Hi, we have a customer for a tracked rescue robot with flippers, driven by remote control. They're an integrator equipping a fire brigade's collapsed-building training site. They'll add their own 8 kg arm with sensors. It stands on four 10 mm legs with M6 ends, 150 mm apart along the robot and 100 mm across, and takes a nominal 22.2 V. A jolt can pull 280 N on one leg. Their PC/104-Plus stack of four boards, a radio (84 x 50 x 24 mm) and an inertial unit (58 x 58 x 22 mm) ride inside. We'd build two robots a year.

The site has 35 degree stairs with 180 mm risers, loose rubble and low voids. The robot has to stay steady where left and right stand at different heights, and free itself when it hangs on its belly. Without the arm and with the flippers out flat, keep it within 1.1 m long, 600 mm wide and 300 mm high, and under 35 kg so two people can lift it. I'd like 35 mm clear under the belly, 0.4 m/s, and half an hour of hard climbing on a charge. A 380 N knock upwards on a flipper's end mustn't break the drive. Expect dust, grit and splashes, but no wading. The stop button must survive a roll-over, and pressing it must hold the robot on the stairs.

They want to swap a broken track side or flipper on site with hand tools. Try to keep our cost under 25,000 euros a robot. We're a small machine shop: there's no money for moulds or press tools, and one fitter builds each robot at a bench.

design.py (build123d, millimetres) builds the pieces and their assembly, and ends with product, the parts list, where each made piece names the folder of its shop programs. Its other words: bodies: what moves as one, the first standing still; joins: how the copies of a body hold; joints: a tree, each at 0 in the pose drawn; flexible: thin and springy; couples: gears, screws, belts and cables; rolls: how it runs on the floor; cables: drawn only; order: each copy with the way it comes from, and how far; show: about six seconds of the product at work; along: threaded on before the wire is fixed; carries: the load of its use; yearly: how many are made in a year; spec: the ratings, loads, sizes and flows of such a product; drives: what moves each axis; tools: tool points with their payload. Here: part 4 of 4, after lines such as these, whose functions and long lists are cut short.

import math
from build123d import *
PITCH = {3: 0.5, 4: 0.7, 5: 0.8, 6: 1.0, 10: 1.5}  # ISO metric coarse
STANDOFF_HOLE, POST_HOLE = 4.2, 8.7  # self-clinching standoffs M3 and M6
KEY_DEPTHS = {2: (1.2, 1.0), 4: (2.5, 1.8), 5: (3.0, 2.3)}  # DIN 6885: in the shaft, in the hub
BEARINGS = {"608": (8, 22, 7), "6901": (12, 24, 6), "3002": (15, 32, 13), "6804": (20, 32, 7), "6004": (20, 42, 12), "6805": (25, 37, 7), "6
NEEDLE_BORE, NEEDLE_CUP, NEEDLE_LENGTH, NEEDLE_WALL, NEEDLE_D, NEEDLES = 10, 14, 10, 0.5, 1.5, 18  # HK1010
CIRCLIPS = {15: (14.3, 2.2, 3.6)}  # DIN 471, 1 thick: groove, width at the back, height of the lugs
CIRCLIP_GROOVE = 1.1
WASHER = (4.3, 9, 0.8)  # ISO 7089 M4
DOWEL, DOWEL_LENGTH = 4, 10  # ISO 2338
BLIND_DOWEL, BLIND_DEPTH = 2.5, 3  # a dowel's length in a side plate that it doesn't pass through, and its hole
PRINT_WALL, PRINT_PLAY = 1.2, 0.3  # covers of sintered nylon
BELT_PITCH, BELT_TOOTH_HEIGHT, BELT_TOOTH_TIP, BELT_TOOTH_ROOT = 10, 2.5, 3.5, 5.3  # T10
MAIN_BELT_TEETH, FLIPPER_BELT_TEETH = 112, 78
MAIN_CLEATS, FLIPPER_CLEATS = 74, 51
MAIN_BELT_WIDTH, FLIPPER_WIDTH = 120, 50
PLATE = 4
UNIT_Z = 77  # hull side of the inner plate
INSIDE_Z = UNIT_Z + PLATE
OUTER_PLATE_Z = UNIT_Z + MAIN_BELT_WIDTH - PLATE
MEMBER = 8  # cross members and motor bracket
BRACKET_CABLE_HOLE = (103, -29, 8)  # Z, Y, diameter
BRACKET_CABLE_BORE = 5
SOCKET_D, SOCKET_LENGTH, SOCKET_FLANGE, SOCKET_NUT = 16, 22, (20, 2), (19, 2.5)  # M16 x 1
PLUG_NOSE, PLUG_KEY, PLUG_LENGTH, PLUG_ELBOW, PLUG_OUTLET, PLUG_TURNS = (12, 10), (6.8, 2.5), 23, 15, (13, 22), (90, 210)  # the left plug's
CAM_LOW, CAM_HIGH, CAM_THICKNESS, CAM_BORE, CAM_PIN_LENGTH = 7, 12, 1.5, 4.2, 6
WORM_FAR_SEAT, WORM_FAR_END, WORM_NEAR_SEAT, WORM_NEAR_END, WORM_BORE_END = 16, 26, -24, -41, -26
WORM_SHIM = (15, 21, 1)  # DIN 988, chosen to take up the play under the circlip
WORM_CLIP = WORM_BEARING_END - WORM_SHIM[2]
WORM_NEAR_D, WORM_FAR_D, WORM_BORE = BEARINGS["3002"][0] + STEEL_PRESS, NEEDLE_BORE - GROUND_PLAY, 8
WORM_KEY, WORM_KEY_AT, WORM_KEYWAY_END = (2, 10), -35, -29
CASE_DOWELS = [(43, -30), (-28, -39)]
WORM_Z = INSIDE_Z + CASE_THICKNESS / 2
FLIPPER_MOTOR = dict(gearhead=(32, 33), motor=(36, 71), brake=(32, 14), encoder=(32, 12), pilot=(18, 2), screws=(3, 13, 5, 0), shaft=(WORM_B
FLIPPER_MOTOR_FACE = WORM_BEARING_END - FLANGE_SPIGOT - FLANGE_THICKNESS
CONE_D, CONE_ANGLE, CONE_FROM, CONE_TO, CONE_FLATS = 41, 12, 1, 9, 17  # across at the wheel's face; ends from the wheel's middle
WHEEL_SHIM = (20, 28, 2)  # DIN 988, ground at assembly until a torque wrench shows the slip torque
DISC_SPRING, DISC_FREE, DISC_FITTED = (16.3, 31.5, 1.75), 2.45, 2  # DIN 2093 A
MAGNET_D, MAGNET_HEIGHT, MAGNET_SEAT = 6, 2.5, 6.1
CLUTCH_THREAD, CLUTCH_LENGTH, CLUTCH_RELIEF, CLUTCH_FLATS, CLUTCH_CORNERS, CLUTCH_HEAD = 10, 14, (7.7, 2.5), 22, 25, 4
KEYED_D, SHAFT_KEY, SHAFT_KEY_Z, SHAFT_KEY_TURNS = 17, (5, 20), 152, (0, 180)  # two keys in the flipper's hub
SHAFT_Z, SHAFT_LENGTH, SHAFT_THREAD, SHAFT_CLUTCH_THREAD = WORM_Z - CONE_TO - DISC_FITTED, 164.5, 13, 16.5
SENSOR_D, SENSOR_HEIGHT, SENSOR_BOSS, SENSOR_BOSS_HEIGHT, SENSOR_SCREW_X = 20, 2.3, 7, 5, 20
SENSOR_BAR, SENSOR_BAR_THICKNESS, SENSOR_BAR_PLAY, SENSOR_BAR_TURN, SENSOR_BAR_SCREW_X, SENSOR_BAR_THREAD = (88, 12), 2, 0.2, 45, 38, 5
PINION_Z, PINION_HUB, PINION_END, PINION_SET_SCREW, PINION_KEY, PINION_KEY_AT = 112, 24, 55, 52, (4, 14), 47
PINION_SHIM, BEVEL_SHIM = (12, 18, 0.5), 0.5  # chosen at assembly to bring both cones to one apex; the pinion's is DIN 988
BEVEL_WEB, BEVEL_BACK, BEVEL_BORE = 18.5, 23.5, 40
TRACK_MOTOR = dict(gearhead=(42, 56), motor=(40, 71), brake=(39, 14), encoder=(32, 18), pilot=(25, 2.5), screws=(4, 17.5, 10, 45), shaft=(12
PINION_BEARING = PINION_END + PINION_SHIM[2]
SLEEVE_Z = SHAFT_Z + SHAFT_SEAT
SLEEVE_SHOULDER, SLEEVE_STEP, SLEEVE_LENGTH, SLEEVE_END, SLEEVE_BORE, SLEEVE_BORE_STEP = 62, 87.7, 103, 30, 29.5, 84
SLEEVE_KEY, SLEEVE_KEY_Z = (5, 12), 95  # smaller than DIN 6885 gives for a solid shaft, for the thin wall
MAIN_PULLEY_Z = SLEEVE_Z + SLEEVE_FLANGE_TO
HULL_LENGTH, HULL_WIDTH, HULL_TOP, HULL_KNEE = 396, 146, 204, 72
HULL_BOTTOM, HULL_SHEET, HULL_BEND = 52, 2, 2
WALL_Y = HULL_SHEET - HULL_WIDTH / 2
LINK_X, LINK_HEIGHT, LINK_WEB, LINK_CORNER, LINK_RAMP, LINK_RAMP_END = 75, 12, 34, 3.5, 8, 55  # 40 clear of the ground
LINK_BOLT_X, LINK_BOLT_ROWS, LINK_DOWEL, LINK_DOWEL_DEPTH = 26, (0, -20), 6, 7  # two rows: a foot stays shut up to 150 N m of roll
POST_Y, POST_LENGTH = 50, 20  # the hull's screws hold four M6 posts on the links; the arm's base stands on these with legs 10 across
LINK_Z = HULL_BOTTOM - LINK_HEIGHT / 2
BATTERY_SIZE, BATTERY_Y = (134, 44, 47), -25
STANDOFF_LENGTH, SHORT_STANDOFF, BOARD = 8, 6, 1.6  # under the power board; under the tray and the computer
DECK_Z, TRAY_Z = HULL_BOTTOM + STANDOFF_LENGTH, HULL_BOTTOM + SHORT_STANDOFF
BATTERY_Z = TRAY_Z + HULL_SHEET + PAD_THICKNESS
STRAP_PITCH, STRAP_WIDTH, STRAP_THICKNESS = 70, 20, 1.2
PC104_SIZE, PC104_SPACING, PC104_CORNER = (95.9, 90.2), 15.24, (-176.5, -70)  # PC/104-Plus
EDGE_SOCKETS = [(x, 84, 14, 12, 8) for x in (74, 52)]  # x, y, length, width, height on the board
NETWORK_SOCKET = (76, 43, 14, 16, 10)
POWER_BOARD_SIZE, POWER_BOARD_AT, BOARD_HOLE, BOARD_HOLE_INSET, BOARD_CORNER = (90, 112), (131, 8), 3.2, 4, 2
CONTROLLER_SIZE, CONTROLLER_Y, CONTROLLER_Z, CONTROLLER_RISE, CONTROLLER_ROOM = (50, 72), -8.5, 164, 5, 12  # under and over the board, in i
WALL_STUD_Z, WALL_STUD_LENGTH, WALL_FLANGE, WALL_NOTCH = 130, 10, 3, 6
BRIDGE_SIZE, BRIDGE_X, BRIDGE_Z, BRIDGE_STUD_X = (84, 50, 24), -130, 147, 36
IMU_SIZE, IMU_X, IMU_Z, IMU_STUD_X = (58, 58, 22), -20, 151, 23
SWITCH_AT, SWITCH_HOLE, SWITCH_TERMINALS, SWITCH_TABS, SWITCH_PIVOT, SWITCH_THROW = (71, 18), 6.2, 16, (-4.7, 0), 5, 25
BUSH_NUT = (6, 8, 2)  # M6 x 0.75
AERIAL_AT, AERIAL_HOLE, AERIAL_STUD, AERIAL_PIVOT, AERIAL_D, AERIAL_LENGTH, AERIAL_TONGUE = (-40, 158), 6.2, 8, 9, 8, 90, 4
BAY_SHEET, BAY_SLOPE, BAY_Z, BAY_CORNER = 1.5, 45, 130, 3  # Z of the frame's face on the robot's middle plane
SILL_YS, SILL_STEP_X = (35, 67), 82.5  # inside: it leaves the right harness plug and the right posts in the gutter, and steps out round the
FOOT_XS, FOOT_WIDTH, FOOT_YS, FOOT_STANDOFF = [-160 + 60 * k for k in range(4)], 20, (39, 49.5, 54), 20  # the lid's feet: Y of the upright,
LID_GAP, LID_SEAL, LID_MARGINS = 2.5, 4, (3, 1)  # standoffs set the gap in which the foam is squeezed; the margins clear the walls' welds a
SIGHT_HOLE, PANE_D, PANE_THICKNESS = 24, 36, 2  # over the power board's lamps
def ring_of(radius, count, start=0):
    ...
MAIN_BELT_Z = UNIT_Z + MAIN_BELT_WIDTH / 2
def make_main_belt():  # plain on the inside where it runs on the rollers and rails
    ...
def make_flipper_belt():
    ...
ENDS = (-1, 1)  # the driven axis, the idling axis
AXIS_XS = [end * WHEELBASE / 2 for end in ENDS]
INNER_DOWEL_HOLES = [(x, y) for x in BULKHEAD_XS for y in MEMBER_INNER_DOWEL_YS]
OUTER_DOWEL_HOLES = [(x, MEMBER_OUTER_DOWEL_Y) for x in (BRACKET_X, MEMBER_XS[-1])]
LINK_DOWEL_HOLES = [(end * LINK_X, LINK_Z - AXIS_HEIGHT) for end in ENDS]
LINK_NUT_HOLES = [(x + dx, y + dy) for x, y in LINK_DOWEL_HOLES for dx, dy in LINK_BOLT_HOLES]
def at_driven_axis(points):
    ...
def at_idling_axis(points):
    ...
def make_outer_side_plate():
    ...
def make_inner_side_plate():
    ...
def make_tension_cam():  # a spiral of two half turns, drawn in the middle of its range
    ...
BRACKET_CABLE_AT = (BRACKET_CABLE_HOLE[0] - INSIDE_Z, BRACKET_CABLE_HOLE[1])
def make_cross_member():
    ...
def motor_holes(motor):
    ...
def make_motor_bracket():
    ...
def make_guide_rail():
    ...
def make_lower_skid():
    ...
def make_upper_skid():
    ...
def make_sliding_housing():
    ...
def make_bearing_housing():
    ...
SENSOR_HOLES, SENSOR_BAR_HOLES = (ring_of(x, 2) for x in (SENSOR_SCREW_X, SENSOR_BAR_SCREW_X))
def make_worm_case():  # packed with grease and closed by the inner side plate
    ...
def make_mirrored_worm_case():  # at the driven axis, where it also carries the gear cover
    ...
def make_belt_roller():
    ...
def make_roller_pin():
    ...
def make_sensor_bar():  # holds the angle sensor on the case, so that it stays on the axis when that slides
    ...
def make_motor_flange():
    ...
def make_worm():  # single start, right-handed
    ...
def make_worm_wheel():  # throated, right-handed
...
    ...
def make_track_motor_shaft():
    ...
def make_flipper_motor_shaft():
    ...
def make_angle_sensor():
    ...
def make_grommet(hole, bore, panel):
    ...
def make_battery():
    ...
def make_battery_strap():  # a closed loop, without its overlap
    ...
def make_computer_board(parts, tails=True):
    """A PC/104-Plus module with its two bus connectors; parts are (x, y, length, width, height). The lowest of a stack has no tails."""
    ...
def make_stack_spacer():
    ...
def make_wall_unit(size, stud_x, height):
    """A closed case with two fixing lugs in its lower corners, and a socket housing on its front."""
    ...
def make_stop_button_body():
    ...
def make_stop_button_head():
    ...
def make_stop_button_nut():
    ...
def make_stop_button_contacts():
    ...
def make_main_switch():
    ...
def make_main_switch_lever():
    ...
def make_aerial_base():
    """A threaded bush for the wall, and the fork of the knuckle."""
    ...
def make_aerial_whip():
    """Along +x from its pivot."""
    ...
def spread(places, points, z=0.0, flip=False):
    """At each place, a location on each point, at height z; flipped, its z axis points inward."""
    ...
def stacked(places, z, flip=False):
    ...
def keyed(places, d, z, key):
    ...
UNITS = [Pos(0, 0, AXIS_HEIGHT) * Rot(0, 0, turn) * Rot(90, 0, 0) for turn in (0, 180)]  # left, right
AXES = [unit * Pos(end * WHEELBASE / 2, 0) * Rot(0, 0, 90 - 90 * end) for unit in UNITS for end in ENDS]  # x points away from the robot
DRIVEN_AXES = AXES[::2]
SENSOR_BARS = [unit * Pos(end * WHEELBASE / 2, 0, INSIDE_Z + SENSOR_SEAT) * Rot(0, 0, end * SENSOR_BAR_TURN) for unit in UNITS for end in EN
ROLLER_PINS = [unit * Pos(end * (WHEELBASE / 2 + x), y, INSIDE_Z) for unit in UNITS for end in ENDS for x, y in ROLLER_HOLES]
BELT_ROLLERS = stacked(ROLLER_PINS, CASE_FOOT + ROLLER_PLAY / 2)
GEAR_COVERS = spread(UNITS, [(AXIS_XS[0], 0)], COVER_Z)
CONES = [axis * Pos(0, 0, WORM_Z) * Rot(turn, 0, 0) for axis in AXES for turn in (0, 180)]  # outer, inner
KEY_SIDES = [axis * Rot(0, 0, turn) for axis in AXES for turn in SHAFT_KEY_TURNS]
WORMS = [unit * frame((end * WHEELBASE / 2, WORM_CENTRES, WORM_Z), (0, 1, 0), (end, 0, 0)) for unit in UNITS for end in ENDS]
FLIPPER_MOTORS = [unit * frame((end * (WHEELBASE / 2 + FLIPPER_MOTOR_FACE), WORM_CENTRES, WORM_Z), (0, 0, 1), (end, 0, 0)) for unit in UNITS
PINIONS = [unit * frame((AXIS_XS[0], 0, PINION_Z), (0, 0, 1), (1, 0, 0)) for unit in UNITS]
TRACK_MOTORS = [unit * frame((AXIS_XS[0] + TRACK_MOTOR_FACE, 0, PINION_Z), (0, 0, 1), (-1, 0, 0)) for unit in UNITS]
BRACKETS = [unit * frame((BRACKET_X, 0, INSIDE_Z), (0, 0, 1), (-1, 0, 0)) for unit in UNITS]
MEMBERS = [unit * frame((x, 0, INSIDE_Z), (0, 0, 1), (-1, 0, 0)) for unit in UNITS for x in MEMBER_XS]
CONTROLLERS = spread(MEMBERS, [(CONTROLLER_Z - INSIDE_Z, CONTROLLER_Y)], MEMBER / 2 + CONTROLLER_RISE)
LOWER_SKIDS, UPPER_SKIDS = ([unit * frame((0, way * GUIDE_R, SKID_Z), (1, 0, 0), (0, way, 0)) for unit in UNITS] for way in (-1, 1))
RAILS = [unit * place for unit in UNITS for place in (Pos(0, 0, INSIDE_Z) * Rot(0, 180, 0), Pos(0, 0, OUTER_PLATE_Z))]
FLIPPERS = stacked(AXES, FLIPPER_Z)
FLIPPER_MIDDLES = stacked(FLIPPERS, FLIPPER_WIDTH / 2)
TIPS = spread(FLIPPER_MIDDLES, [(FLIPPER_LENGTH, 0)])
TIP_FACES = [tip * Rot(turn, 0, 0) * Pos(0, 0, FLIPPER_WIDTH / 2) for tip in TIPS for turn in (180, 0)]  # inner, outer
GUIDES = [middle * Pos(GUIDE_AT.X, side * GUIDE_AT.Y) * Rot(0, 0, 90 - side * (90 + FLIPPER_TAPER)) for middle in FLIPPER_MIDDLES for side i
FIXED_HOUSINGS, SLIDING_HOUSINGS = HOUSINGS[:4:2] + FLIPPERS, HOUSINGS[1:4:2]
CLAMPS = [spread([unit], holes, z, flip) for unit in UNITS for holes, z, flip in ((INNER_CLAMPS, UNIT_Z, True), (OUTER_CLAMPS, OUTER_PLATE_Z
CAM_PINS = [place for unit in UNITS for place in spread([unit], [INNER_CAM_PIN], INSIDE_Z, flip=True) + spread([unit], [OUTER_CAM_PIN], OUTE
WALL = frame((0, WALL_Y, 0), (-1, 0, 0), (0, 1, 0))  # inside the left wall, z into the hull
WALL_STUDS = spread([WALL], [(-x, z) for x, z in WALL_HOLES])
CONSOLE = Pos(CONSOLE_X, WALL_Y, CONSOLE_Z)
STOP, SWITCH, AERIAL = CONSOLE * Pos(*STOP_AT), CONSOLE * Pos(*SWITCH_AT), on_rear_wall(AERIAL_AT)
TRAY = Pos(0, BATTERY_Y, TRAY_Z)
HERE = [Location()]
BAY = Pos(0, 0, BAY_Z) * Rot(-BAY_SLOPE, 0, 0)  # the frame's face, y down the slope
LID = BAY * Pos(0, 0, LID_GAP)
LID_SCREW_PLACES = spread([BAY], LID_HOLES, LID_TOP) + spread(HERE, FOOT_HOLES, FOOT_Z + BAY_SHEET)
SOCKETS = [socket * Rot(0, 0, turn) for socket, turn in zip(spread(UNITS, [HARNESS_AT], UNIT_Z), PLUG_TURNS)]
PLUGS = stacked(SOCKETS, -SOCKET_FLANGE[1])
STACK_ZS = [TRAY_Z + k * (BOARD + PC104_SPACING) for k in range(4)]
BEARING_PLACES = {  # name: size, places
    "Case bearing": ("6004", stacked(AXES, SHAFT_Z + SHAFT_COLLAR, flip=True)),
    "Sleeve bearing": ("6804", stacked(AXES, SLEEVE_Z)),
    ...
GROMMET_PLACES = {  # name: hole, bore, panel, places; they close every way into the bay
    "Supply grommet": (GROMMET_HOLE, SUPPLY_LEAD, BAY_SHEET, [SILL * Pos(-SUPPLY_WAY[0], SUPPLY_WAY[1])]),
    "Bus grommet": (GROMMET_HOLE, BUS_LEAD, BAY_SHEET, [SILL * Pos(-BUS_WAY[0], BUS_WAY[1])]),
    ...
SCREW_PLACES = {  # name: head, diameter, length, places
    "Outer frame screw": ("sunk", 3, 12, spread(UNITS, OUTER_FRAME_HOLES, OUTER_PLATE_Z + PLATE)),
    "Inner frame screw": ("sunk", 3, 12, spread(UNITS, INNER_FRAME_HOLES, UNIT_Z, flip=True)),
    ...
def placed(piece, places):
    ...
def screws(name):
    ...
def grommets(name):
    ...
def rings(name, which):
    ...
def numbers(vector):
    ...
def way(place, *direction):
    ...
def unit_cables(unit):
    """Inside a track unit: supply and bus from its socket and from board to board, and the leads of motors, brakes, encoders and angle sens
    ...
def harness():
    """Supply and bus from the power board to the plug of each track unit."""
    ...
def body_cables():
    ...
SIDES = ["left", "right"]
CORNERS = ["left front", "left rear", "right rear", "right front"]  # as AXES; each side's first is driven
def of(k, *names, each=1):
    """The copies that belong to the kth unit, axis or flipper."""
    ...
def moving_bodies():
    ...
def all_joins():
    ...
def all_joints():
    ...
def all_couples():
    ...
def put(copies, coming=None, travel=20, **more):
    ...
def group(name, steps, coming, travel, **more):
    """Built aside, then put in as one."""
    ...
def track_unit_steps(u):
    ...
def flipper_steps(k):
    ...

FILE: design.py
def body_steps():
    def through_frame(rise, across, along=0):
        return [[0, 0, rise], [along, across, 0], [0, 0, 160]]

    up, down, left, right, front, rear = [0, 0, 1], [0, 0, -1], [0, -1, 0], [0, 1, 0], [-1, 0, 0], [1, 0, 0]
    to_opening = (SILL_STEP_X + BAY_END) / 2 - POWER_BOARD_AT[0]
    steps = [put("Hull pan-1"), put(of(0, "Standoff", "Foot standoff", "Arm post", each=4) + of(0, "Short standoff", each=8), down, 25),
             put("Bay sill-1", up, 160), put("Hull equipment side-1", left), put(of(0, "Wall stud", each=len(WALL_HOLES)), left),
             *group("bay frame", [put("Bay frame-1"), put(of(0, "Lid standoff", each=len(LID_HOLES)), way(BAY, 0, 0, -1))], up, 160),
             put("Switch console-1", up, 70), put("Hull side-1", right), put(of(0, "Aerial grommet", "Blind grommet"), up, 70),
             put(of(0, "Supply grommet", "Bus grommet"), path=[[0, 5, 0], [0, 0, 160]]), put("Blind grommet-2", path=[[0, 75, 0], [0, 0, 110]]),
             put("Power board-1", path=[[0, -12, 12], [to_opening, 0, 0], *through_frame(39, 10, -POWER_BOARD_AT[0])]),
             put(of(0, "Board screw", each=4)[::2], path=through_frame(50, 55)), put(of(0, "Board screw", each=4)[1::2], up, 160),
             put("Battery tray-1", path=through_frame(55, 20)), put(of(0, "Tray screw", each=4), path=through_frame(55, 20)), put("Battery pad-1", path=through_frame(55, 20))]
    for level, board in enumerate(["Processor board", "CAN board", "Video board", "Mini PCI board"]):  # each board's leads are plugged before the next goes on
        steps += [put(of(0, board), path=through_frame(55 - 16 * level, 20)),
                  put(of(level, "Stack spacer", each=4) if level < 3 else of(1, "Board screw", each=4), path=through_frame(55, 15))]
    return steps + [put(["Wireless bridge-1", "Inertial unit-1"], path=[[0, 15, 0], [15, 0, 0], [0, 0, 110]]),
                    put(of(0, "Wall nut", each=len(WALL_HOLES)), path=[[0, 50, 0], [15, 0, 0], [0, 0, 110]]),
                    put(["Stop button body-1", "Stop button head-1"], up, 80), put("Stop button nut-1", path=through_frame(-12, 62)),
                    put("Stop button contacts-1", path=through_frame(-5, 62)),
                    put(["Main switch-1", "Main switch lever-1"], path=[[0, 0, -9.5], [2.2, 0, -9], *through_frame(-13, 62, -12)]), put("Main switch nut-1", up, 70),
                    put(["Aerial base-1", "Aerial whip-1"], rear), put("Aerial nut-1", front, 10)]


def order_of_assembly():
    up, down, left, right = [0, 0, 1], [0, 0, -1], [0, -1, 0], [0, 1, 0]
    steps = group("left track unit", track_unit_steps(0), None, 0) + [put(of(0, "Body link", each=2), right), put(of(0, "Link bolt", each=len(LINK_NUT_HOLES)), right)]
    steps += group("right track unit", track_unit_steps(1), right, 20) + [put(of(1, "Link bolt", each=len(LINK_NUT_HOLES)), left)]
    steps += group("control body", body_steps(), up, 110) + [put(of(0, "Hull screw", each=4), down, 25)]
    under_console = [[0, 0, 35], [0, 70, 0]]
    steps += [put("Harness grommet-1", path=[[0, 8, 0], *under_console, [0, 0, 160]])]
    steps += [put(of(u, "Harness plug"), path=[way(plug, 0, 0, -PLUG_NOSE[1] - 4.5), *detour, [0, 0, 160]]) for u, (plug, detour) in enumerate(zip(PLUGS, (under_console, [])))]
    steps += [put("Battery-1", path=[[0, BATTERY_SIZE[1], 0], [0, 0, 160]]), put("Battery-2", up, 160), put(of(0, "Battery strap", each=2), in_place="threaded")]
    swing, lid_screws = {"at": [0, SILL_YS[1], round(HOOK_Z, 3)], "axis": [-1, 0, 0], "angle": 25}, of(0, "Lid screw", each=len(LID_SCREW_PLACES))
    steps += group("bay lid", [put("Bay lid-1"), put(of(0, "Bay seal", "Lamp window"), way(BAY, 0, 0, -1))], None, 0, turn=swing, path=[[0, -4, 10], [0, 0, 160]])
    steps += [put(lid_screws[:len(LID_HOLES)], way(BAY, 0, 0, 1)), put(lid_screws[len(LID_HOLES):], up, 140)]
    for k, corner in enumerate(CORNERS):
        steps += group(f"{corner} flipper arm", flipper_steps(k), way(AXES[k], 0, 0, 1), 55) + [put(of(k, "Shaft end screw"), way(AXES[k], 0, 0, 1))]
    return steps


def made(name, material, finish, **more):
    return {name: {"folder": name.lower().replace(" ", "_"), "material": material, "finish": finish, **more}}


def thread(d, start, end, male=False):
    return {"male": male, "d": d, "pitch": PITCH.get(d, 1.0), "from": numbers(start), "to": numbers(end)}


def gearmotor(name, motor, sold_as, grams, shaft_grams):
    d, _, depth, _ = motor["screws"]
    return {name: {"bought": sold_as, "material": "steel", "finish": "black paint", "grams": grams, "threads": [thread(d, (x, y, 0), (x, y, -depth)) for x, y in motor_holes(motor)]},
            f"{name} shaft": {"bought": sold_as, "material": "steel", "finish": "steel", "grams": shaft_grams}}


def bearing_ring(size, which):
    grams = {"6807": (11, 18), "3002": (17, 33)}  # inner ring; outer ring with balls and seals
    if size not in grams:
        return {"bought": f"BEARING {size}"}
    kind = "double-row angular-contact ball bearing" if size == "3002" else "ball bearing"
    suffix = "2RS C3" if size == "6807" else "2RS"  # the larger radial clearance, for both its rings are pressed in the side plates
    return {"bought": "sealed {} {}-{}, {} x {} x {}".format(kind, size, suffix, *BEARINGS[size]), "material": "bearing steel", "finish": "steel", "grams": grams[size][which == "outer"]}


if __name__ == "__main__":
    assembly = Compound(children=[
        Pos(0, 0, HULL_BOTTOM) * make_hull_pan(),  # Hull pan-1
        Pos(0, HULL_WIDTH / 2, HULL_BOTTOM) * Rot(90, 0, 0) * make_hull_side(),  # Hull side-1
        Pos(0, WALL_Y, HULL_BOTTOM) * Rot(90, 0, 0) * make_hull_equipment_side(),  # Hull equipment side-1
        *placed(make_body_link(), [Pos(end * LINK_X, 0, LINK_Z) for end in ENDS]),  # Body link
        *placed(make_inner_side_plate(), stacked(UNITS, UNIT_Z)),  # Inner side plate
        *placed(make_outer_side_plate(), stacked(UNITS, OUTER_PLATE_Z + PLATE)),  # Outer side plate
        *placed(make_cross_member(), MEMBERS),  # Cross member
        *placed(make_motor_bracket(), BRACKETS),  # Motor bracket
        *placed(make_guide_rail(), RAILS),  # Guide rail
        *placed(make_lower_skid(), LOWER_SKIDS),  # Lower skid
        *placed(make_upper_skid(), UPPER_SKIDS),  # Upper skid
        *placed(make_tension_cam(), [clamps[-1] for clamps in CLAMPS]),  # Tension cam
        *placed(make_main_belt(), spread(UNITS, [(AXIS_XS[0], 0)], MAIN_BELT_Z)),  # Main belt
        *placed(make_bearing_housing(), FIXED_HOUSINGS),  # Bearing housing
        *placed(make_sliding_housing(), SLIDING_HOUSINGS),  # Sliding housing
        *placed(make_worm_case(), spread(UNITS, [(AXIS_XS[1], 0)], INSIDE_Z)),  # Worm case
        *placed(make_mirrored_worm_case(), spread(UNITS, [(AXIS_XS[0], 0)], INSIDE_Z)),  # Mirrored worm case
        *placed(make_belt_roller(), BELT_ROLLERS),  # Belt roller
        *placed(make_roller_pin(), ROLLER_PINS),  # Roller pin
        *placed(make_clutch_cone(), CONES),  # Clutch cone
        *placed(make_gear_cover(), GEAR_COVERS),  # Gear cover
        *placed(make_sensor_bar(), stacked(SENSOR_BARS, -SENSOR_BAR_THICKNESS, flip=True)),  # Sensor bar
        *placed(make_motor_flange(), FLIPPER_MOTORS),  # Motor flange
        *placed(make_worm(), WORMS),  # Worm
        *placed(make_flipper_shaft(), stacked(AXES, SHAFT_Z)),  # Flipper shaft
        *placed(make_clutch_screw(), stacked(AXES, SHAFT_Z)),  # Clutch screw
        *placed(make_drive_sleeve(), stacked(AXES, SLEEVE_Z)),  # Drive sleeve
        *placed(make_main_pulley(), stacked(AXES, MAIN_PULLEY_Z)),  # Main pulley
        *placed(make_pinion_housing(), stacked(PINIONS, PINION_BEARING)),  # Pinion housing
        *placed(make_bevel_shim(), stacked(DRIVEN_AXES, PINION_Z + BEVEL_BACK)),  # Bevel shim
        *placed(make_motor_controller(), CONTROLLERS),  # Motor controller
        *placed(make_controller_tray(), CONTROLLERS),  # Controller tray
        *placed(make_controller_lid(), stacked(CONTROLLERS, BOARD)),  # Controller lid
        *placed(make_controller_seal(), stacked(CONTROLLERS, BOARD + CONTROLLER_ROOM + PRINT_WALL)),  # Controller seal
        *placed(make_flipper_inner_plate(), stacked(FLIPPERS, 0, flip=True)),  # Flipper inner plate
        *placed(make_flipper_outer_plate(), stacked(FLIPPERS, FLIPPER_WIDTH)),  # Flipper outer plate
        *placed(make_flipper_belt(), FLIPPER_MIDDLES),  # Flipper belt
        *placed(make_flipper_spacer(), spread(FLIPPERS, SPACER_HOLES, PLATE)),  # Flipper spacer
        *placed(make_flipper_guide(), GUIDES),  # Flipper guide
        *placed(make_root_pulley(), FLIPPER_MIDDLES),  # Root pulley
        *placed(make_flipper_hub(), FLIPPER_MIDDLES),  # Flipper hub
        *placed(make_hub_cap(), stacked(FLIPPERS, FLIPPER_WIDTH)),  # Hub cap
        *placed(make_tip_idler(), TIPS),  # Tip idler
        *placed(make_tip_axle(), TIPS),  # Tip axle
        *placed(make_axle_carrier(), stacked(TIP_FACES, 0, flip=True)),  # Axle carrier
        TRAY * make_battery_tray(),  # Battery tray-1
        TRAY * Pos(0, 0, HULL_SHEET) * make_battery_pad(),  # Battery pad-1
        Pos(*POWER_BOARD_AT, DECK_Z) * make_power_board(),  # Power board-1
        CONSOLE * make_switch_console(),  # Switch console-1
        make_bay_sill(),  # Bay sill-1
        BAY * make_bay_frame(),  # Bay frame-1
        LID * make_bay_lid(),  # Bay lid-1
        LID * Pos(0, 0, -LID_SEAL) * make_bay_seal(),  # Bay seal-1
        LID * Pos(*SIGHT_AT, -PANE_THICKNESS) * make_lamp_window(),  # Lamp window-1
        *placed(make_gearmotor(TRACK_MOTOR), TRACK_MOTORS),  # Track motor
        *placed(make_track_motor_shaft(), TRACK_MOTORS),  # Track motor shaft
        *placed(make_gearmotor(FLIPPER_MOTOR), FLIPPER_MOTORS),  # Flipper motor
        *placed(make_flipper_motor_shaft(), stacked(WORMS, FLIPPER_MOTOR_FACE)),  # Flipper motor shaft
        *placed(make_worm_wheel(), stacked(AXES, WORM_Z)),  # Worm wheel
        *placed(make_bevel_wheel(), stacked(DRIVEN_AXES, PINION_Z)),  # Bevel wheel
        *placed(make_bevel_pinion(), PINIONS),  # Bevel pinion
        *placed(make_angle_sensor(), SENSOR_BARS),  # Angle sensor
        *placed(make_pin(MAGNET_D, MAGNET_HEIGHT, 0.2), stacked(AXES, SHAFT_Z - CLUTCH_HEAD)),  # Sensor magnet
        *placed(make_tube(*WHEEL_SHIM), stacked(AXES, WORM_Z + CONE_TO)),  # Wheel shim
        *placed(make_disc_spring(), stacked(AXES, SHAFT_Z)),  # Clutch spring
        *placed(make_circlip(WORM_SHIM[0]), stacked(WORMS, WORM_CLIP, flip=True)),  # Worm circlip
        *placed(make_tube(*WORM_SHIM), stacked(WORMS, WORM_CLIP)),  # Worm shim
        *placed(make_tube(*PINION_SHIM), stacked(PINIONS, PINION_END)),  # Pinion shim
        *placed(make_tube(*WASHER), [place for clamps in CLAMPS for place in clamps[:-1]]),  # Slide washer
        *placed(make_key(*WORM_KEY), keyed(WORMS, WORM_BORE, WORM_KEY_AT, WORM_KEY)),  # Worm key
        *placed(make_key(*SHAFT_KEY), keyed(KEY_SIDES, KEYED_D, SHAFT_Z + SHAFT_KEY_Z, SHAFT_KEY)),  # Hub key
        *placed(make_key(*SLEEVE_KEY), keyed(AXES, SLEEVE_END, SLEEVE_Z + SLEEVE_KEY_Z, SLEEVE_KEY)),  # Sleeve key
        *placed(make_key(*PINION_KEY), keyed(PINIONS, TRACK_MOTOR["shaft"][0], PINION_KEY_AT, PINION_KEY)),  # Pinion key
        *placed(make_pin(DOWEL, DOWEL_LENGTH, 0.4), spread(UNITS, at_driven_axis(CASE_DOWELS) + at_idling_axis(CASE_DOWELS), INSIDE_Z - BLIND_DOWEL)),  # Case dowel
        *placed(make_pin(DOWEL, DOWEL_LENGTH, 0.4), spread(UNITS, INNER_DOWEL_HOLES, UNIT_Z)),  # Inner frame dowel
        *placed(make_pin(DOWEL, DOWEL_LENGTH, 0.4), spread(UNITS, OUTER_DOWEL_HOLES, OUTER_PLATE_Z + BLIND_DOWEL, flip=True)),  # Outer frame dowel

        *placed(make_pin(DOWEL, CAM_PIN_LENGTH, 0.4), CAM_PINS),  # Cam pin
        *placed(make_pin(DOWEL, DOWEL_LENGTH, 0.4), spread(FLIPPERS, HUB_DOWELS, FLIPPER_WIDTH, flip=True)),  # Hub dowel
        *placed(make_pin(LINK_DOWEL, DOWEL_LENGTH, 0.6), spread(UNITS, LINK_DOWEL_HOLES, INSIDE_Z, flip=True)),  # Link dowel
        *placed(make_clinch_nut(), spread(UNITS, LINK_NUT_HOLES, INSIDE_Z)),  # Link nut
        *placed(make_tube(6, POST_HOLE, POST_LENGTH), spread(HERE, HULL_SCREW_HOLES, HULL_BOTTOM)),  # Arm post
        *placed(make_grommet(BRACKET_CABLE_HOLE[2], BRACKET_CABLE_BORE, MEMBER), spread(BRACKETS, [BRACKET_CABLE_AT], MEMBER / 2)),  # Bracket grommet
        *placed(make_harness_socket(), SOCKETS),  # Harness socket
        *placed(make_thin_nut(SOCKET_D, *SOCKET_NUT), stacked(SOCKETS, PLATE)),  # Socket nut
        *placed(make_harness_plug(), PLUGS),  # Harness plug
        *placed(make_battery(), [Pos(0, BATTERY_Y + side * BATTERY_SIZE[1] / 2, BATTERY_Z) for side in (-1, 1)]),  # Battery
        *placed(make_battery_strap(), spread([TRAY], ring_of(STRAP_PITCH / 2, 2))),  # Battery strap
        *placed(make_tube(3, STANDOFF_HOLE, STANDOFF_LENGTH), spread(HERE, POWER_BOARD_HOLES, HULL_BOTTOM)),  # Standoff
        *placed(make_tube(3, STANDOFF_HOLE, SHORT_STANDOFF), spread(HERE, TRAY_HOLES + COMPUTER_HOLES, HULL_BOTTOM)),  # Short standoff
        Pos(*PC104_CORNER, STACK_ZS[0]) * make_computer_board([(42, 45, 44, 44, 10), *EDGE_SOCKETS], tails=False),  # Processor board-1
        Pos(*PC104_CORNER, STACK_ZS[1]) * make_computer_board([(36, 30, 14, 14, 3), (36, 60, 14, 14, 3), *EDGE_SOCKETS]),  # CAN board-1
        Pos(*PC104_CORNER, STACK_ZS[2]) * make_computer_board([(44, 45, 26, 26, 3), (70, 45, 10, 30, 6)]),  # Video board-1
        Pos(*PC104_CORNER, STACK_ZS[3]) * make_computer_board([(44, 40, 46, 60, 5), NETWORK_SOCKET]),  # Mini PCI board-1
        *placed(make_stack_spacer(), [place for z in STACK_ZS[:-1] for place in spread(HERE, COMPUTER_HOLES, z + BOARD)]),  # Stack spacer
        WALL * Pos(-BRIDGE_X, BRIDGE_Z) * make_wall_unit(BRIDGE_SIZE, BRIDGE_STUD_X, BRIDGE_Z),  # Wireless bridge-1
        WALL * Pos(-IMU_X, IMU_Z) * make_wall_unit(IMU_SIZE, IMU_STUD_X, IMU_Z),  # Inertial unit-1
        *placed(make_stud(3, WALL_STUD_LENGTH), stacked(WALL_STUDS, -HULL_SHEET)),  # Wall stud
        *placed(make_wall_nut(), stacked(WALL_STUDS, WALL_FLANGE)),  # Wall nut
        *placed(make_tube(3, STANDOFF_HOLE, BAY_SHEET + LID_GAP), spread([BAY], LID_HOLES, -BAY_SHEET)),  # Lid standoff
        *placed(make_tube(3, STANDOFF_HOLE, FOOT_STANDOFF), spread(HERE, FOOT_HOLES, HULL_BOTTOM)),  # Foot standoff
        *grommets("Supply grommet"),  # Supply grommet
        *grommets("Bus grommet"),  # Bus grommet
        *grommets("Aerial grommet"),  # Aerial grommet
        *grommets("Blind grommet"),  # Blind grommet
        *grommets("Harness grommet"),  # Harness grommet
        STOP * make_stop_button_body(),  # Stop button body-1
        STOP * make_stop_button_head(),  # Stop button head-1
        STOP * make_stop_button_nut(),  # Stop button nut-1
        STOP * make_stop_button_contacts(),  # Stop button contacts-1
        SWITCH * make_main_switch(),  # Main switch-1
        SWITCH * Pos(0, 0, SWITCH_PIVOT) * Rot(0, -SWITCH_THROW / 2, 0) * make_main_switch_lever(),  # Main switch lever-1
        SWITCH * make_thin_nut(*BUSH_NUT),  # Main switch nut-1
        AERIAL * make_aerial_base(),  # Aerial base-1
        AERIAL * Pos(0, 0, AERIAL_PIVOT) * make_aerial_whip(),  # Aerial whip-1
        AERIAL * Pos(0, 0, -HULL_SHEET) * Rot(180, 0, 0) * make_thin_nut(*BUSH_NUT),  # Aerial nut-1
        *rings("Case bearing", "inner"),  # Case bearing inner ring
        *rings("Case bearing", "outer"),  # Case bearing outer ring
        *rings("Sleeve bearing", "inner"),  # Sleeve bearing inner ring
        *rings("Sleeve bearing", "outer"),  # Sleeve bearing outer ring
        *rings("Main bearing", "inner"),  # Main bearing inner ring
        *rings("Main bearing", "outer"),  # Main bearing outer ring
        *rings("Hub bearing", "inner"),  # Hub bearing inner ring
        *rings("Hub bearing", "outer"),  # Hub bearing outer ring
        *placed(make_needle_cup(), stacked(WORMS, WORM_FAR_SEAT + NEEDLE_LENGTH / 2)),  # Worm end bearing cup
        *placed(make_needles(), stacked(WORMS, WORM_FAR_SEAT + NEEDLE_LENGTH / 2)),  # Worm end bearing needles
        *rings("Pinion bearing", "inner"),  # Pinion bearing inner ring
        *rings("Pinion bearing", "outer"),  # Pinion bearing outer ring
        *rings("Worm neck bearing", "inner"),  # Worm neck bearing inner ring
        *rings("Worm neck bearing", "outer"),  # Worm neck bearing outer ring
        *rings("Tip bearing", "inner"),  # Tip bearing inner ring
        *rings("Tip bearing", "outer"),  # Tip bearing outer ring
        *screws("Outer frame screw"),  # Outer frame screw
        *screws("Inner frame screw"),  # Inner frame screw
        *screws("Rail screw"),  # Rail screw
        *screws("Case screw"),  # Case screw
        *screws("Slide screw"),  # Slide screw
        *screws("Cover screw"),  # Cover screw
        *screws("Housing screw"),  # Housing screw
        *screws("Skid screw"),  # Skid screw
        *screws("Sensor screw"),  # Sensor screw
        *screws("Flange screw"),  # Flange screw
        *screws("Flipper motor screw"),  # Flipper motor screw
        *screws("Track motor screw"),  # Track motor screw
        *screws("Pinion set screw"),  # Pinion set screw
        *screws("Pulley screw"),  # Pulley screw
        *screws("Bevel screw"),  # Bevel screw
        *screws("Controller screw"),  # Controller screw
        *screws("Inner spacer screw"),  # Inner spacer screw
        *screws("Outer spacer screw"),  # Outer spacer screw
        *screws("Tip screw"),  # Tip screw
        *screws("Hub screw"),  # Hub screw
        *screws("Shaft end screw"),  # Shaft end screw
        *screws("Link bolt"),  # Link bolt
        *screws("Hull screw"),  # Hull screw
        *screws("Tray screw"),  # Tray screw
        *screws("Board screw"),  # Board screw
        *screws("Lid screw"),  # Lid screw
    ])

ALUMINIUM, SHEET, STAINLESS, ACETAL, NYLON = "aluminium 6061-T6", "aluminium 5052-H32", "stainless steel 304", "acetal (POM)", "PA12"
MAUVE, BLUE_GREY, PALE, GREY = "#96608c aluminium", "#7c8098 aluminium", "#c8c8cc plastic", "#7c8090 plastic"
SCREW_STANDARDS = {"sunk": "ISO10642", "button": "ISO7380", "cap": "ISO4762", "set": "ISO4026"}
FLIPPER_SCREWS = ("Inner spacer screw", "Outer spacer screw", "Tip screw", "Hub screw", "Shaft end screw")
STOP_BUTTON = {"bought": "emergency stop button 16 mm, 30 mm head, twist release, IP65 with panel gasket, 2 NC of 3 A at 24 V DC", "material": "pa6"}
MAIN_SWITCH = {"bought": "miniature toggle switch, 6 mm bush, IP67 with panel O-ring, on-off, 5 A at 28 V DC", "material": "brass"}
AERIAL_UNIT = {"bought": "bulkhead whip aerial 5.8 GHz 3 dBi, with friction knuckle (torque hinge, 180 degrees) and coaxial lead", "material": "ABS"}
NEEDLE_BEARING = {"bought": "drawn cup needle bearing HK1010, 10 x 14 x 10", "material": "bearing steel", "finish": "steel"}
HARNESS_CONNECTOR = {"bought": "push-pull hybrid connector, keyed, IP67, two contacts of 20 A and four of 3 A: panel socket M16 x 1 with nut, and latching elbow plug", "material": "brass"}
COMPUTER_BOARD = {"material": "FR4", "finish": "green plastic"}

product = {
    "name": "Tracked rescue robot with four flippers",
    "yearly": 2,
    "pieces": {
        **made("Hull pan", SHEET, "#7c8098 paint"), **made("Hull side", SHEET, "#7c8098 paint"), **made("Hull equipment side", SHEET, "#7c8098 paint"),
        **made("Bay sill", SHEET, "#7c8098 paint"), **made("Bay frame", SHEET, "#7c8098 paint"), **made("Bay lid", SHEET, "#7c8098 paint"),
        **made("Bay seal", "foam", "black foam"), **made("Lamp window", "acrylic", "clear"),
        **made("Battery tray", SHEET, "aluminium"), **made("Battery pad", "foam", "black foam"), **made("Body link", ALUMINIUM, "aluminium"),
        **made("Inner side plate", ALUMINIUM, MAUVE), **made("Outer side plate", ALUMINIUM, MAUVE), **made("Cross member", ALUMINIUM, "aluminium"),
        **made("Motor bracket", ALUMINIUM, "aluminium"), **made("Guide rail", ACETAL, PALE), **made("Lower skid", ACETAL, PALE),
        **made("Upper skid", ACETAL, PALE), **made("Belt roller", ACETAL, PALE),
        **made("Clutch screw", "stainless steel 303", "stainless steel", threads=[thread(CLUTCH_THREAD, (0, 0, CLUTCH_RELIEF[1]), (0, 0, CLUTCH_LENGTH), male=True)]),
        **made("Sliding housing", ALUMINIUM, "aluminium"), **made("Tension cam", STAINLESS, "stainless steel"), **made("Sensor bar", SHEET, "aluminium"),
        **made("Pinion housing", ALUMINIUM, "aluminium"), **made("Bevel shim", STAINLESS, "stainless steel"),
        **made("Roller pin", "stainless steel 303", "stainless steel"), **made("Clutch cone", "steel C45", "steel"), **made("Gear cover", NYLON, "grey plastic"),
        **made("Controller tray", NYLON, "grey plastic"), **made("Controller lid", NYLON, "grey plastic"), **made("Controller seal", "foam", "black foam"),
        **made("Switch console", SHEET, "yellow paint"), **made("Bearing housing", ALUMINIUM, "aluminium"),
        **made("Worm case", ALUMINIUM, "aluminium"), **made("Mirrored worm case", ALUMINIUM, "aluminium"), **made("Motor flange", ALUMINIUM, "aluminium"),
        **made("Worm", "case-hardening steel 16MnCr5", "steel"),
        **made("Flipper shaft", "alloy steel 42CrMo4", "blackened steel",
               threads=[thread(CLUTCH_THREAD, (0, 0, 0), (0, 0, SHAFT_CLUTCH_THREAD)), thread(6, (0, 0, SHAFT_LENGTH), (0, 0, SHAFT_LENGTH - SHAFT_THREAD))]),
        **made("Drive sleeve", "steel C45", "blackened steel"), **made("Main pulley", ALUMINIUM, "#6e6456 aluminium"), **made("Root pulley", ALUMINIUM, "#6e6456 aluminium"),
        **made("Flipper inner plate", ALUMINIUM, BLUE_GREY), **made("Flipper outer plate", ALUMINIUM, BLUE_GREY), **made("Flipper spacer", ALUMINIUM, "aluminium"),
        **made("Flipper guide", ACETAL, GREY), **made("Flipper hub", "steel C45", "zinc steel"), **made("Hub cap", "aluminium 7075-T6", BLUE_GREY),
        **made("Tip idler", ACETAL, GREY), **made("Tip axle", "stainless steel 303", "stainless steel"), **made("Axle carrier", ALUMINIUM, BLUE_GREY),
        **made("Motor controller", "FR4", "green plastic"), **made("Power board", "FR4", "green plastic"),
        **gearmotor("Track motor", TRACK_MOTOR, "DC motor 40 mm, 24 V 150 W, with 42 mm planetary gearhead 26:1, spring-applied brake 24 V 0.32 N m and 500-line encoder", 930, 38),
        **gearmotor("Flipper motor", FLIPPER_MOTOR, "DC motor 36 mm, 24 V 70 W, with 32 mm planetary gearhead 35:1, spring-applied brake 24 V 0.14 N m and 500-line encoder", 580, 11),
        # Conveyor belting, made up to length by its supplier. Its fabric slides on the acetal skids, rails and guides with a friction of 0.25 at most
        **{name: {"bought": f"endless CR track belt {teeth * BELT_PITCH} x {width}, aramid cords, T10 teeth and guide lugs, low-friction nylon fabric all over the inside, {cleats} cleats vulcanised on",
                  "material": "rubber CR", "finish": "black rubber", "grams": grams}
           for name, teeth, width, cleats, grams in (("Main belt", MAIN_BELT_TEETH, MAIN_BELT_WIDTH, MAIN_CLEATS, 1160), ("Flipper belt", FLIPPER_BELT_TEETH, FLIPPER_WIDTH, FLIPPER_CLEATS, 356))},
        # Stock gears, ordered with their bores, holes and keyways
        "Worm wheel": {"bought": "throated worm wheel, module 2, 28 teeth, 40 centres, aluminium bronze CuAl10Fe5Ni5, bored to a double cone for a torque limiter",
                       "material": "aluminium bronze", "finish": "bronze", "grams": 170},
        "Clutch spring": {"bought": "disc spring DIN 2093 A, {1} x {0} x {2}, {3} high when free, 3870 N".format(*DISC_SPRING, DISC_FREE), "material": "spring steel", "finish": "blackened spring steel", "grams": 7.8},
        "Bevel wheel": {"bought": "straight bevel gear, module 2, 48 teeth, hardened, bore 40, six holes", "material": "steel C45", "finish": "blackened steel"},
        "Bevel pinion": {"bought": "straight bevel gear, module 2, 16 teeth, hardened, bore 12 with keyway", "material": "steel C45", "finish": "blackened steel",
                         "threads": [thread(3, (PINION_HUB / 2, 0, PINION_SET_SCREW), (TRACK_MOTOR["shaft"][0] / 2 + KEY_DEPTHS[PINION_KEY[0]][1], 0, PINION_SET_SCREW))]},
        "Angle sensor": {"bought": "absolute magnetic angle sensor, 12 bit, 3.3 V 15 mA, PWM output", "material": "pa6", "finish": "black plastic", "grams": 4,
                         "threads": [thread(3, (x, y, 0), (x, y, SENSOR_BOSS_HEIGHT)) for x, y in SENSOR_HOLES]},
        "Sensor magnet": {"bought": f"neodymium disc magnet {MAGNET_D} x {MAGNET_HEIGHT}, magnetised across its diameter", "material": "neodymium", "finish": "nickel plated", "grams": 0.53},
        "Worm circlip": {"bought": f"shaft circlip DIN 471 15 x 1, groove {CIRCLIPS[15][0]} x {CIRCLIP_GROOVE}", "material": "spring steel", "finish": "blackened spring steel", "grams": 0.718},
        **{name: {"bought": "shim ring {} x {} x {}, steel, DIN 988".format(*size), "material": "steel", "finish": "steel", "grams": grams}
           for name, size, grams in (("Worm shim", WORM_SHIM, 1.332), ("Pinion shim", PINION_SHIM, 0.555), ("Wheel shim", WHEEL_SHIM, 4.735))},
        "Worm end bearing cup": {**NEEDLE_BEARING, "grams": 2.25}, "Worm end bearing needles": {**NEEDLE_BEARING, "grams": 1.84},
        **{name: {"bought": f"parallel key DIN6885 A {width} x {width} x {length}, steel C45", "material": "steel C45", "finish": "steel"}
           for name, (width, length) in (("Hub key", SHAFT_KEY), ("Sleeve key", SLEEVE_KEY), ("Pinion key", PINION_KEY), ("Worm key", WORM_KEY))},
        **{name: {"bought": f"ISO2338 {d}x{DOWEL_LENGTH}"} for name, d in (("Case dowel", DOWEL), ("Hub dowel", DOWEL), ("Link dowel", LINK_DOWEL),
                                                                           ("Inner frame dowel", DOWEL), ("Outer frame dowel", DOWEL))},
        "Cam pin": {"bought": f"ISO2338 {DOWEL}x{CAM_PIN_LENGTH}"}, "Slide washer": {"bought": "ISO7089 M4", "finish": "blackened steel"},
        "Link nut": {"bought": "CLINCH M6"}, "Arm post": {"bought": f"STANDOFF M6x{POST_LENGTH}"},
        "Standoff": {"bought": f"STANDOFF M3x{STANDOFF_LENGTH}"}, "Short standoff": {"bought": f"STANDOFF M3x{SHORT_STANDOFF}"},
        "Lid standoff": {"bought": f"STANDOFF M3x{BAY_SHEET + LID_GAP:g}"}, "Foot standoff": {"bought": f"STANDOFF M3x{FOOT_STANDOFF}"},
        "Wall stud": {"bought": f"STUD M3x{WALL_STUD_LENGTH}"}, "Wall nut": {"bought": "ISO10511 M3"},
        "Bracket grommet": {"bought": f"rubber grommet, {BRACKET_CABLE_HOLE[2]} x {BRACKET_CABLE_BORE}, {MEMBER} mm panel", "material": "rubber", "finish": "#7c8098 rubber", "flexible": True},
        **{name: {"bought": f"rubber sealing grommet, {hole} x {bore}, {panel} mm panel" if bore else f"rubber grommet, blind, for a {hole} mm hole, {panel} mm panel",
                  "material": "rubber EPDM", "finish": "black rubber", "flexible": True} for name, (hole, bore, panel, _) in GROMMET_PLACES.items()},
        "Harness socket": {**HARNESS_CONNECTOR, "finish": "#7c8098 paint", "grams": 18, "threads": [thread(SOCKET_D, (0, 0, 1), (0, 0, SOCKET_LENGTH), male=True)]},
        "Socket nut": {**HARNESS_CONNECTOR, "finish": "nickel plated", "grams": 2.4, "threads": [thread(SOCKET_D, (0, 0, 0), (0, 0, SOCKET_NUT[1]))]},
        "Harness plug": {**HARNESS_CONNECTOR, "finish": "#7c8098 paint", "grams": 30},
        "Battery": {"bought": "hard-case lithium battery pack 3S 11.1 V 9 Ah 25 C, XT60 lead, with thermistor and a 40 A protection board rated for two packs in series",
                    "material": "lithium cell", "finish": "dark blue plastic", "grams": 650},
        "Battery strap": {"bought": "hook-and-loop strap 20 x 400", "material": "webbing", "finish": "black fabric", "grams": 8, "flexible": True},
        "Processor board": {"bought": "PC/104-Plus processor module, non-stack-through, 5 V 5 W", **COMPUTER_BOARD, "grams": 120},
        "CAN board": {"bought": "PC/104-Plus CAN module, two buses, 5 V 1 W", **COMPUTER_BOARD, "grams": 70},
        "Video board": {"bought": "PC/104-Plus video compression module, 5 V 2 W", **COMPUTER_BOARD, "grams": 75},
        "Mini PCI board": {"bought": "PC/104-Plus mini-PCI adapter with network card, 5 V 1 W", **COMPUTER_BOARD, "grams": 85},
        "Stack spacer": {"bought": "PC/104 hexagon standoff M3 x 15.24, male and female", "material": "aluminium", "finish": "aluminium",
                         "threads": [thread(3, (0, 0, 0), (0, 0, -6), male=True), thread(3, (0, 0, PC104_SPACING), (0, 0, PC104_SPACING - 7))]},
        "Wireless bridge": {"bought": "wireless bridge 802.11a with aerial socket, 5.8 GHz 500 mW, 12 V 6 W", "material": "ABS", "finish": "grey plastic", "grams": 130},
        "Inertial unit": {"bought": "inertial measurement unit, USB, 5 V 0.4 W", "material": "aluminium", "finish": "orange paint", "grams": 50},
        "Stop button body": {**STOP_BUTTON, "finish": "black plastic", "grams": 5, "threads": [thread(16, (0, 0, -9.5), (0, 0, -0.5), male=True)]},
        "Stop button head": {**STOP_BUTTON, "finish": "red plastic", "grams": 6},
        "Stop button nut": {**STOP_BUTTON, "finish": "grey plastic", "grams": 1.5, "threads": [thread(16, (0, 0, -5.9), (0, 0, -HULL_SHEET))]},
        "Stop button contacts": {**STOP_BUTTON, "finish": "grey plastic", "grams": 5},
        "Main switch": {**MAIN_SWITCH, "finish": "black plastic", "grams": 3, "threads": [{**thread(6, (0, 0, -1.5), (0, 0, 7), male=True), "pitch": 0.75}]},
        "Main switch lever": {**MAIN_SWITCH, "finish": "chrome", "grams": 0.9},
        "Main switch nut": {**MAIN_SWITCH, "finish": "nickel plated", "grams": 0.4, "threads": [{**thread(6, (0, 0, 0), (0, 0, 2)), "pitch": 0.75}]},
        "Aerial base": {**AERIAL_UNIT, "finish": "black plastic", "grams": 5, "threads": [{**thread(6, (0, 0, -AERIAL_STUD), (0, 0, -0.5), male=True), "pitch": 0.75}]},
        "Aerial whip": {**AERIAL_UNIT, "finish": "black plastic", "grams": 6},
        "Aerial nut": {**AERIAL_UNIT, "material": "brass", "finish": "nickel plated", "grams": 0.4, "threads": [{**thread(6, (0, 0, 0), (0, 0, 2)), "pitch": 0.75}]},
        **{f"{name} {which} ring": bearing_ring(size, which) for name, (size, _) in BEARING_PLACES.items() for which in ("inner", "outer")},
        # Every screw that runs in metal is fitted with medium thread locker, which has no join of its own
        **{name: {"bought": f"{SCREW_STANDARDS[head]} M{d}x{length}", "finish": "zinc steel" if name in FLIPPER_SCREWS else "blackened steel"}
           for name, (head, d, length, _) in SCREW_PLACES.items()},
    },
    # The idling axes are clamped once their belts are set, and stand with the frame. The aerial is drawn folded for transport; at work it stands 44 above the rim.
    "bodies": {"frame": ["Hull pan-1"], **moving_bodies(), "stop button": ["Stop button head-1"], "main switch": ["Main switch lever-1"], "aerial": ["Aerial whip-1"]},
    "joins": all_joins(),
    "joints": all_joints(),
    "couples": all_couples(),
    # On 22.2 V. Tracks: 0.17 N m and 6,400 rpm, 26 x 3 at 76 %, 6 A, up to 13 A. Flippers: 0.08 N m and 5,050 rpm, 35 x 28 at 32 %, 2.3 A, up to 5 A.
    # Every motor has a spring-applied brake: a track's holds 25 N m at the pulley, where the laden robot needs 7 on stairs.
    "drives": [{"joint": f"{side} track", "by": of(u, "Track motor", "Track motor shaft"), "rated": 10, "peak": 22, "speed": 490, "brake": True} for u, side in enumerate(SIDES)]
    + [{"joint": f"{corner} flipper", "by": of(k, "Flipper motor", "Flipper motor shaft"), "rated": 25, "peak": 50, "speed": 30, "brake": True} for k, corner in enumerate(CORNERS)],
    # The arm and sensor module is not built. Its base stands on the four posts, which pass its load straight to the links
    "tools": [{"on": "Arm post-1", "at": [0, 0, HULL_TOP], "payload_kg": 8}],
    "carries": [{"on": of(0, "Arm post", each=4), "newtons": 80}],
    "rolls": {"along": [-1, 0, 0], "wheels": []},
    # Supply rails, all from the power board, which takes the two batteries in series (22.2 V, 25.2 V full) through one 30 A fuse, so that neither can charge the other:
    #   motor rail, battery voltage, 30 A: through two relays in series, each on its own contact of the stop button; the second closes 0.2 s late,
    #     when a 10 ohm resistor has charged the rail. At rest the first puts the rail on a resistor, which empties it.
    #     A 15 A blade fuse and a red 2 x 2 mm2 PTFE cable lead to each track unit's plug; a 7.5 A fuse leads to the arm's socket, which stays free.
    #     All six motors take 21 A at their ratings, and the controllers share out peaks within 15 A a unit. Downhill they charge the batteries.
    #   brake rail, battery voltage, 1.6 A: through the stop button's first contact, a transistor that its second contact holds on, and a 2 A fuse, along the fourth core
    #     of the blue CAN leads. It alone feeds all six brake coils and the controllers' logic, and no motor can feed it: either contact drops the brakes and shuts the bridges.
    #     So does the power board, which opens the transistor when a pack's thermistor reaches 60 °C.
    #   5 V, 2 A: converter behind a 5 A fuse and the main switch, to the computer stack; the inertial unit takes 5 V from its USB lead.
    #     Two more cores of the computer's lead read the voltages of both batteries, the motor rail and the brake rail, and so the state of the stop.
    #     They also carry the packs' temperatures and the power board's warning to the driver at 50 °C.
    #   12 V, 2 A: converter behind the same fuse and switch, to the wireless bridge; a grey Ethernet lead joins bridge and computer, a brown coaxial lead bridge and aerial
    # In each track unit the red and the blue lead pass from its socket from controller to controller, and the last one ends the bus with 120 ohms:
    #   third controller, which is fed first: track motor (black lead, 13 A peak), its brake (white lead, 0.3 A) and its encoder (grey lead, 3.3 V)
    #   second controller: flipper motor at the idling axis (black lead, 5 A peak), its brake (white lead, 0.2 A), its encoder and its angle sensor (grey leads, 3.3 V)
    #   first controller: the same at the driven axis
    # The yellow leads go to the stop button's two contacts and to the main switch. There are no fans, and no cable crosses a joint.
    # A lead of several cores is drawn as one cable, without the plug that takes it to a board
    "cables": body_cables() + harness() + [lead for unit in UNITS for lead in unit_cables(unit)],
    "order": order_of_assembly(),
    "show": [
        {"move": {"aerial": 180}, "seconds": 0.6},
        {"move": {"right front flipper": 45, "left front flipper": 45}, "seconds": 1.2},
        {"move": {"roll": 400, "left track": 360, "right track": 360}, "seconds": 1.5},
        {"move": {"right front flipper": 100, "left front flipper": 100, "right rear flipper": 75, "left rear flipper": 75}, "seconds": 1.5},
        {"move": {"roll": 0, "right track": 0, "left track": 0}, "seconds": 1.5},
        {"move": {f"{corner} flipper": 0 for corner in CORNERS}, "seconds": 1.5},
    ],
    "spec": {"size": [917, 526, HULL_TOP], "grams": 27000, "volts": 22.2,
             # The drives' peaks; a knock of twice the load on a flipper's tip when the laden robot stands on two of them; the arm's pull on a post in a side jolt of 2 g
             "loads": [{"joint": "right track", "newton_metres": 22}, {"joint": "right front flipper", "newton_metres": 50},
                       {"on": "Tip axle-4", "newtons": 380, "way": [0, 0, 1], "at": numbers(TIPS[3].position)},
                       {"on": "Arm post-1", "newtons": 280, "way": [0, 0, 1], "at": [*HULL_SCREW_HOLES[0], HULL_BOTTOM + POST_LENGTH]}]},
}
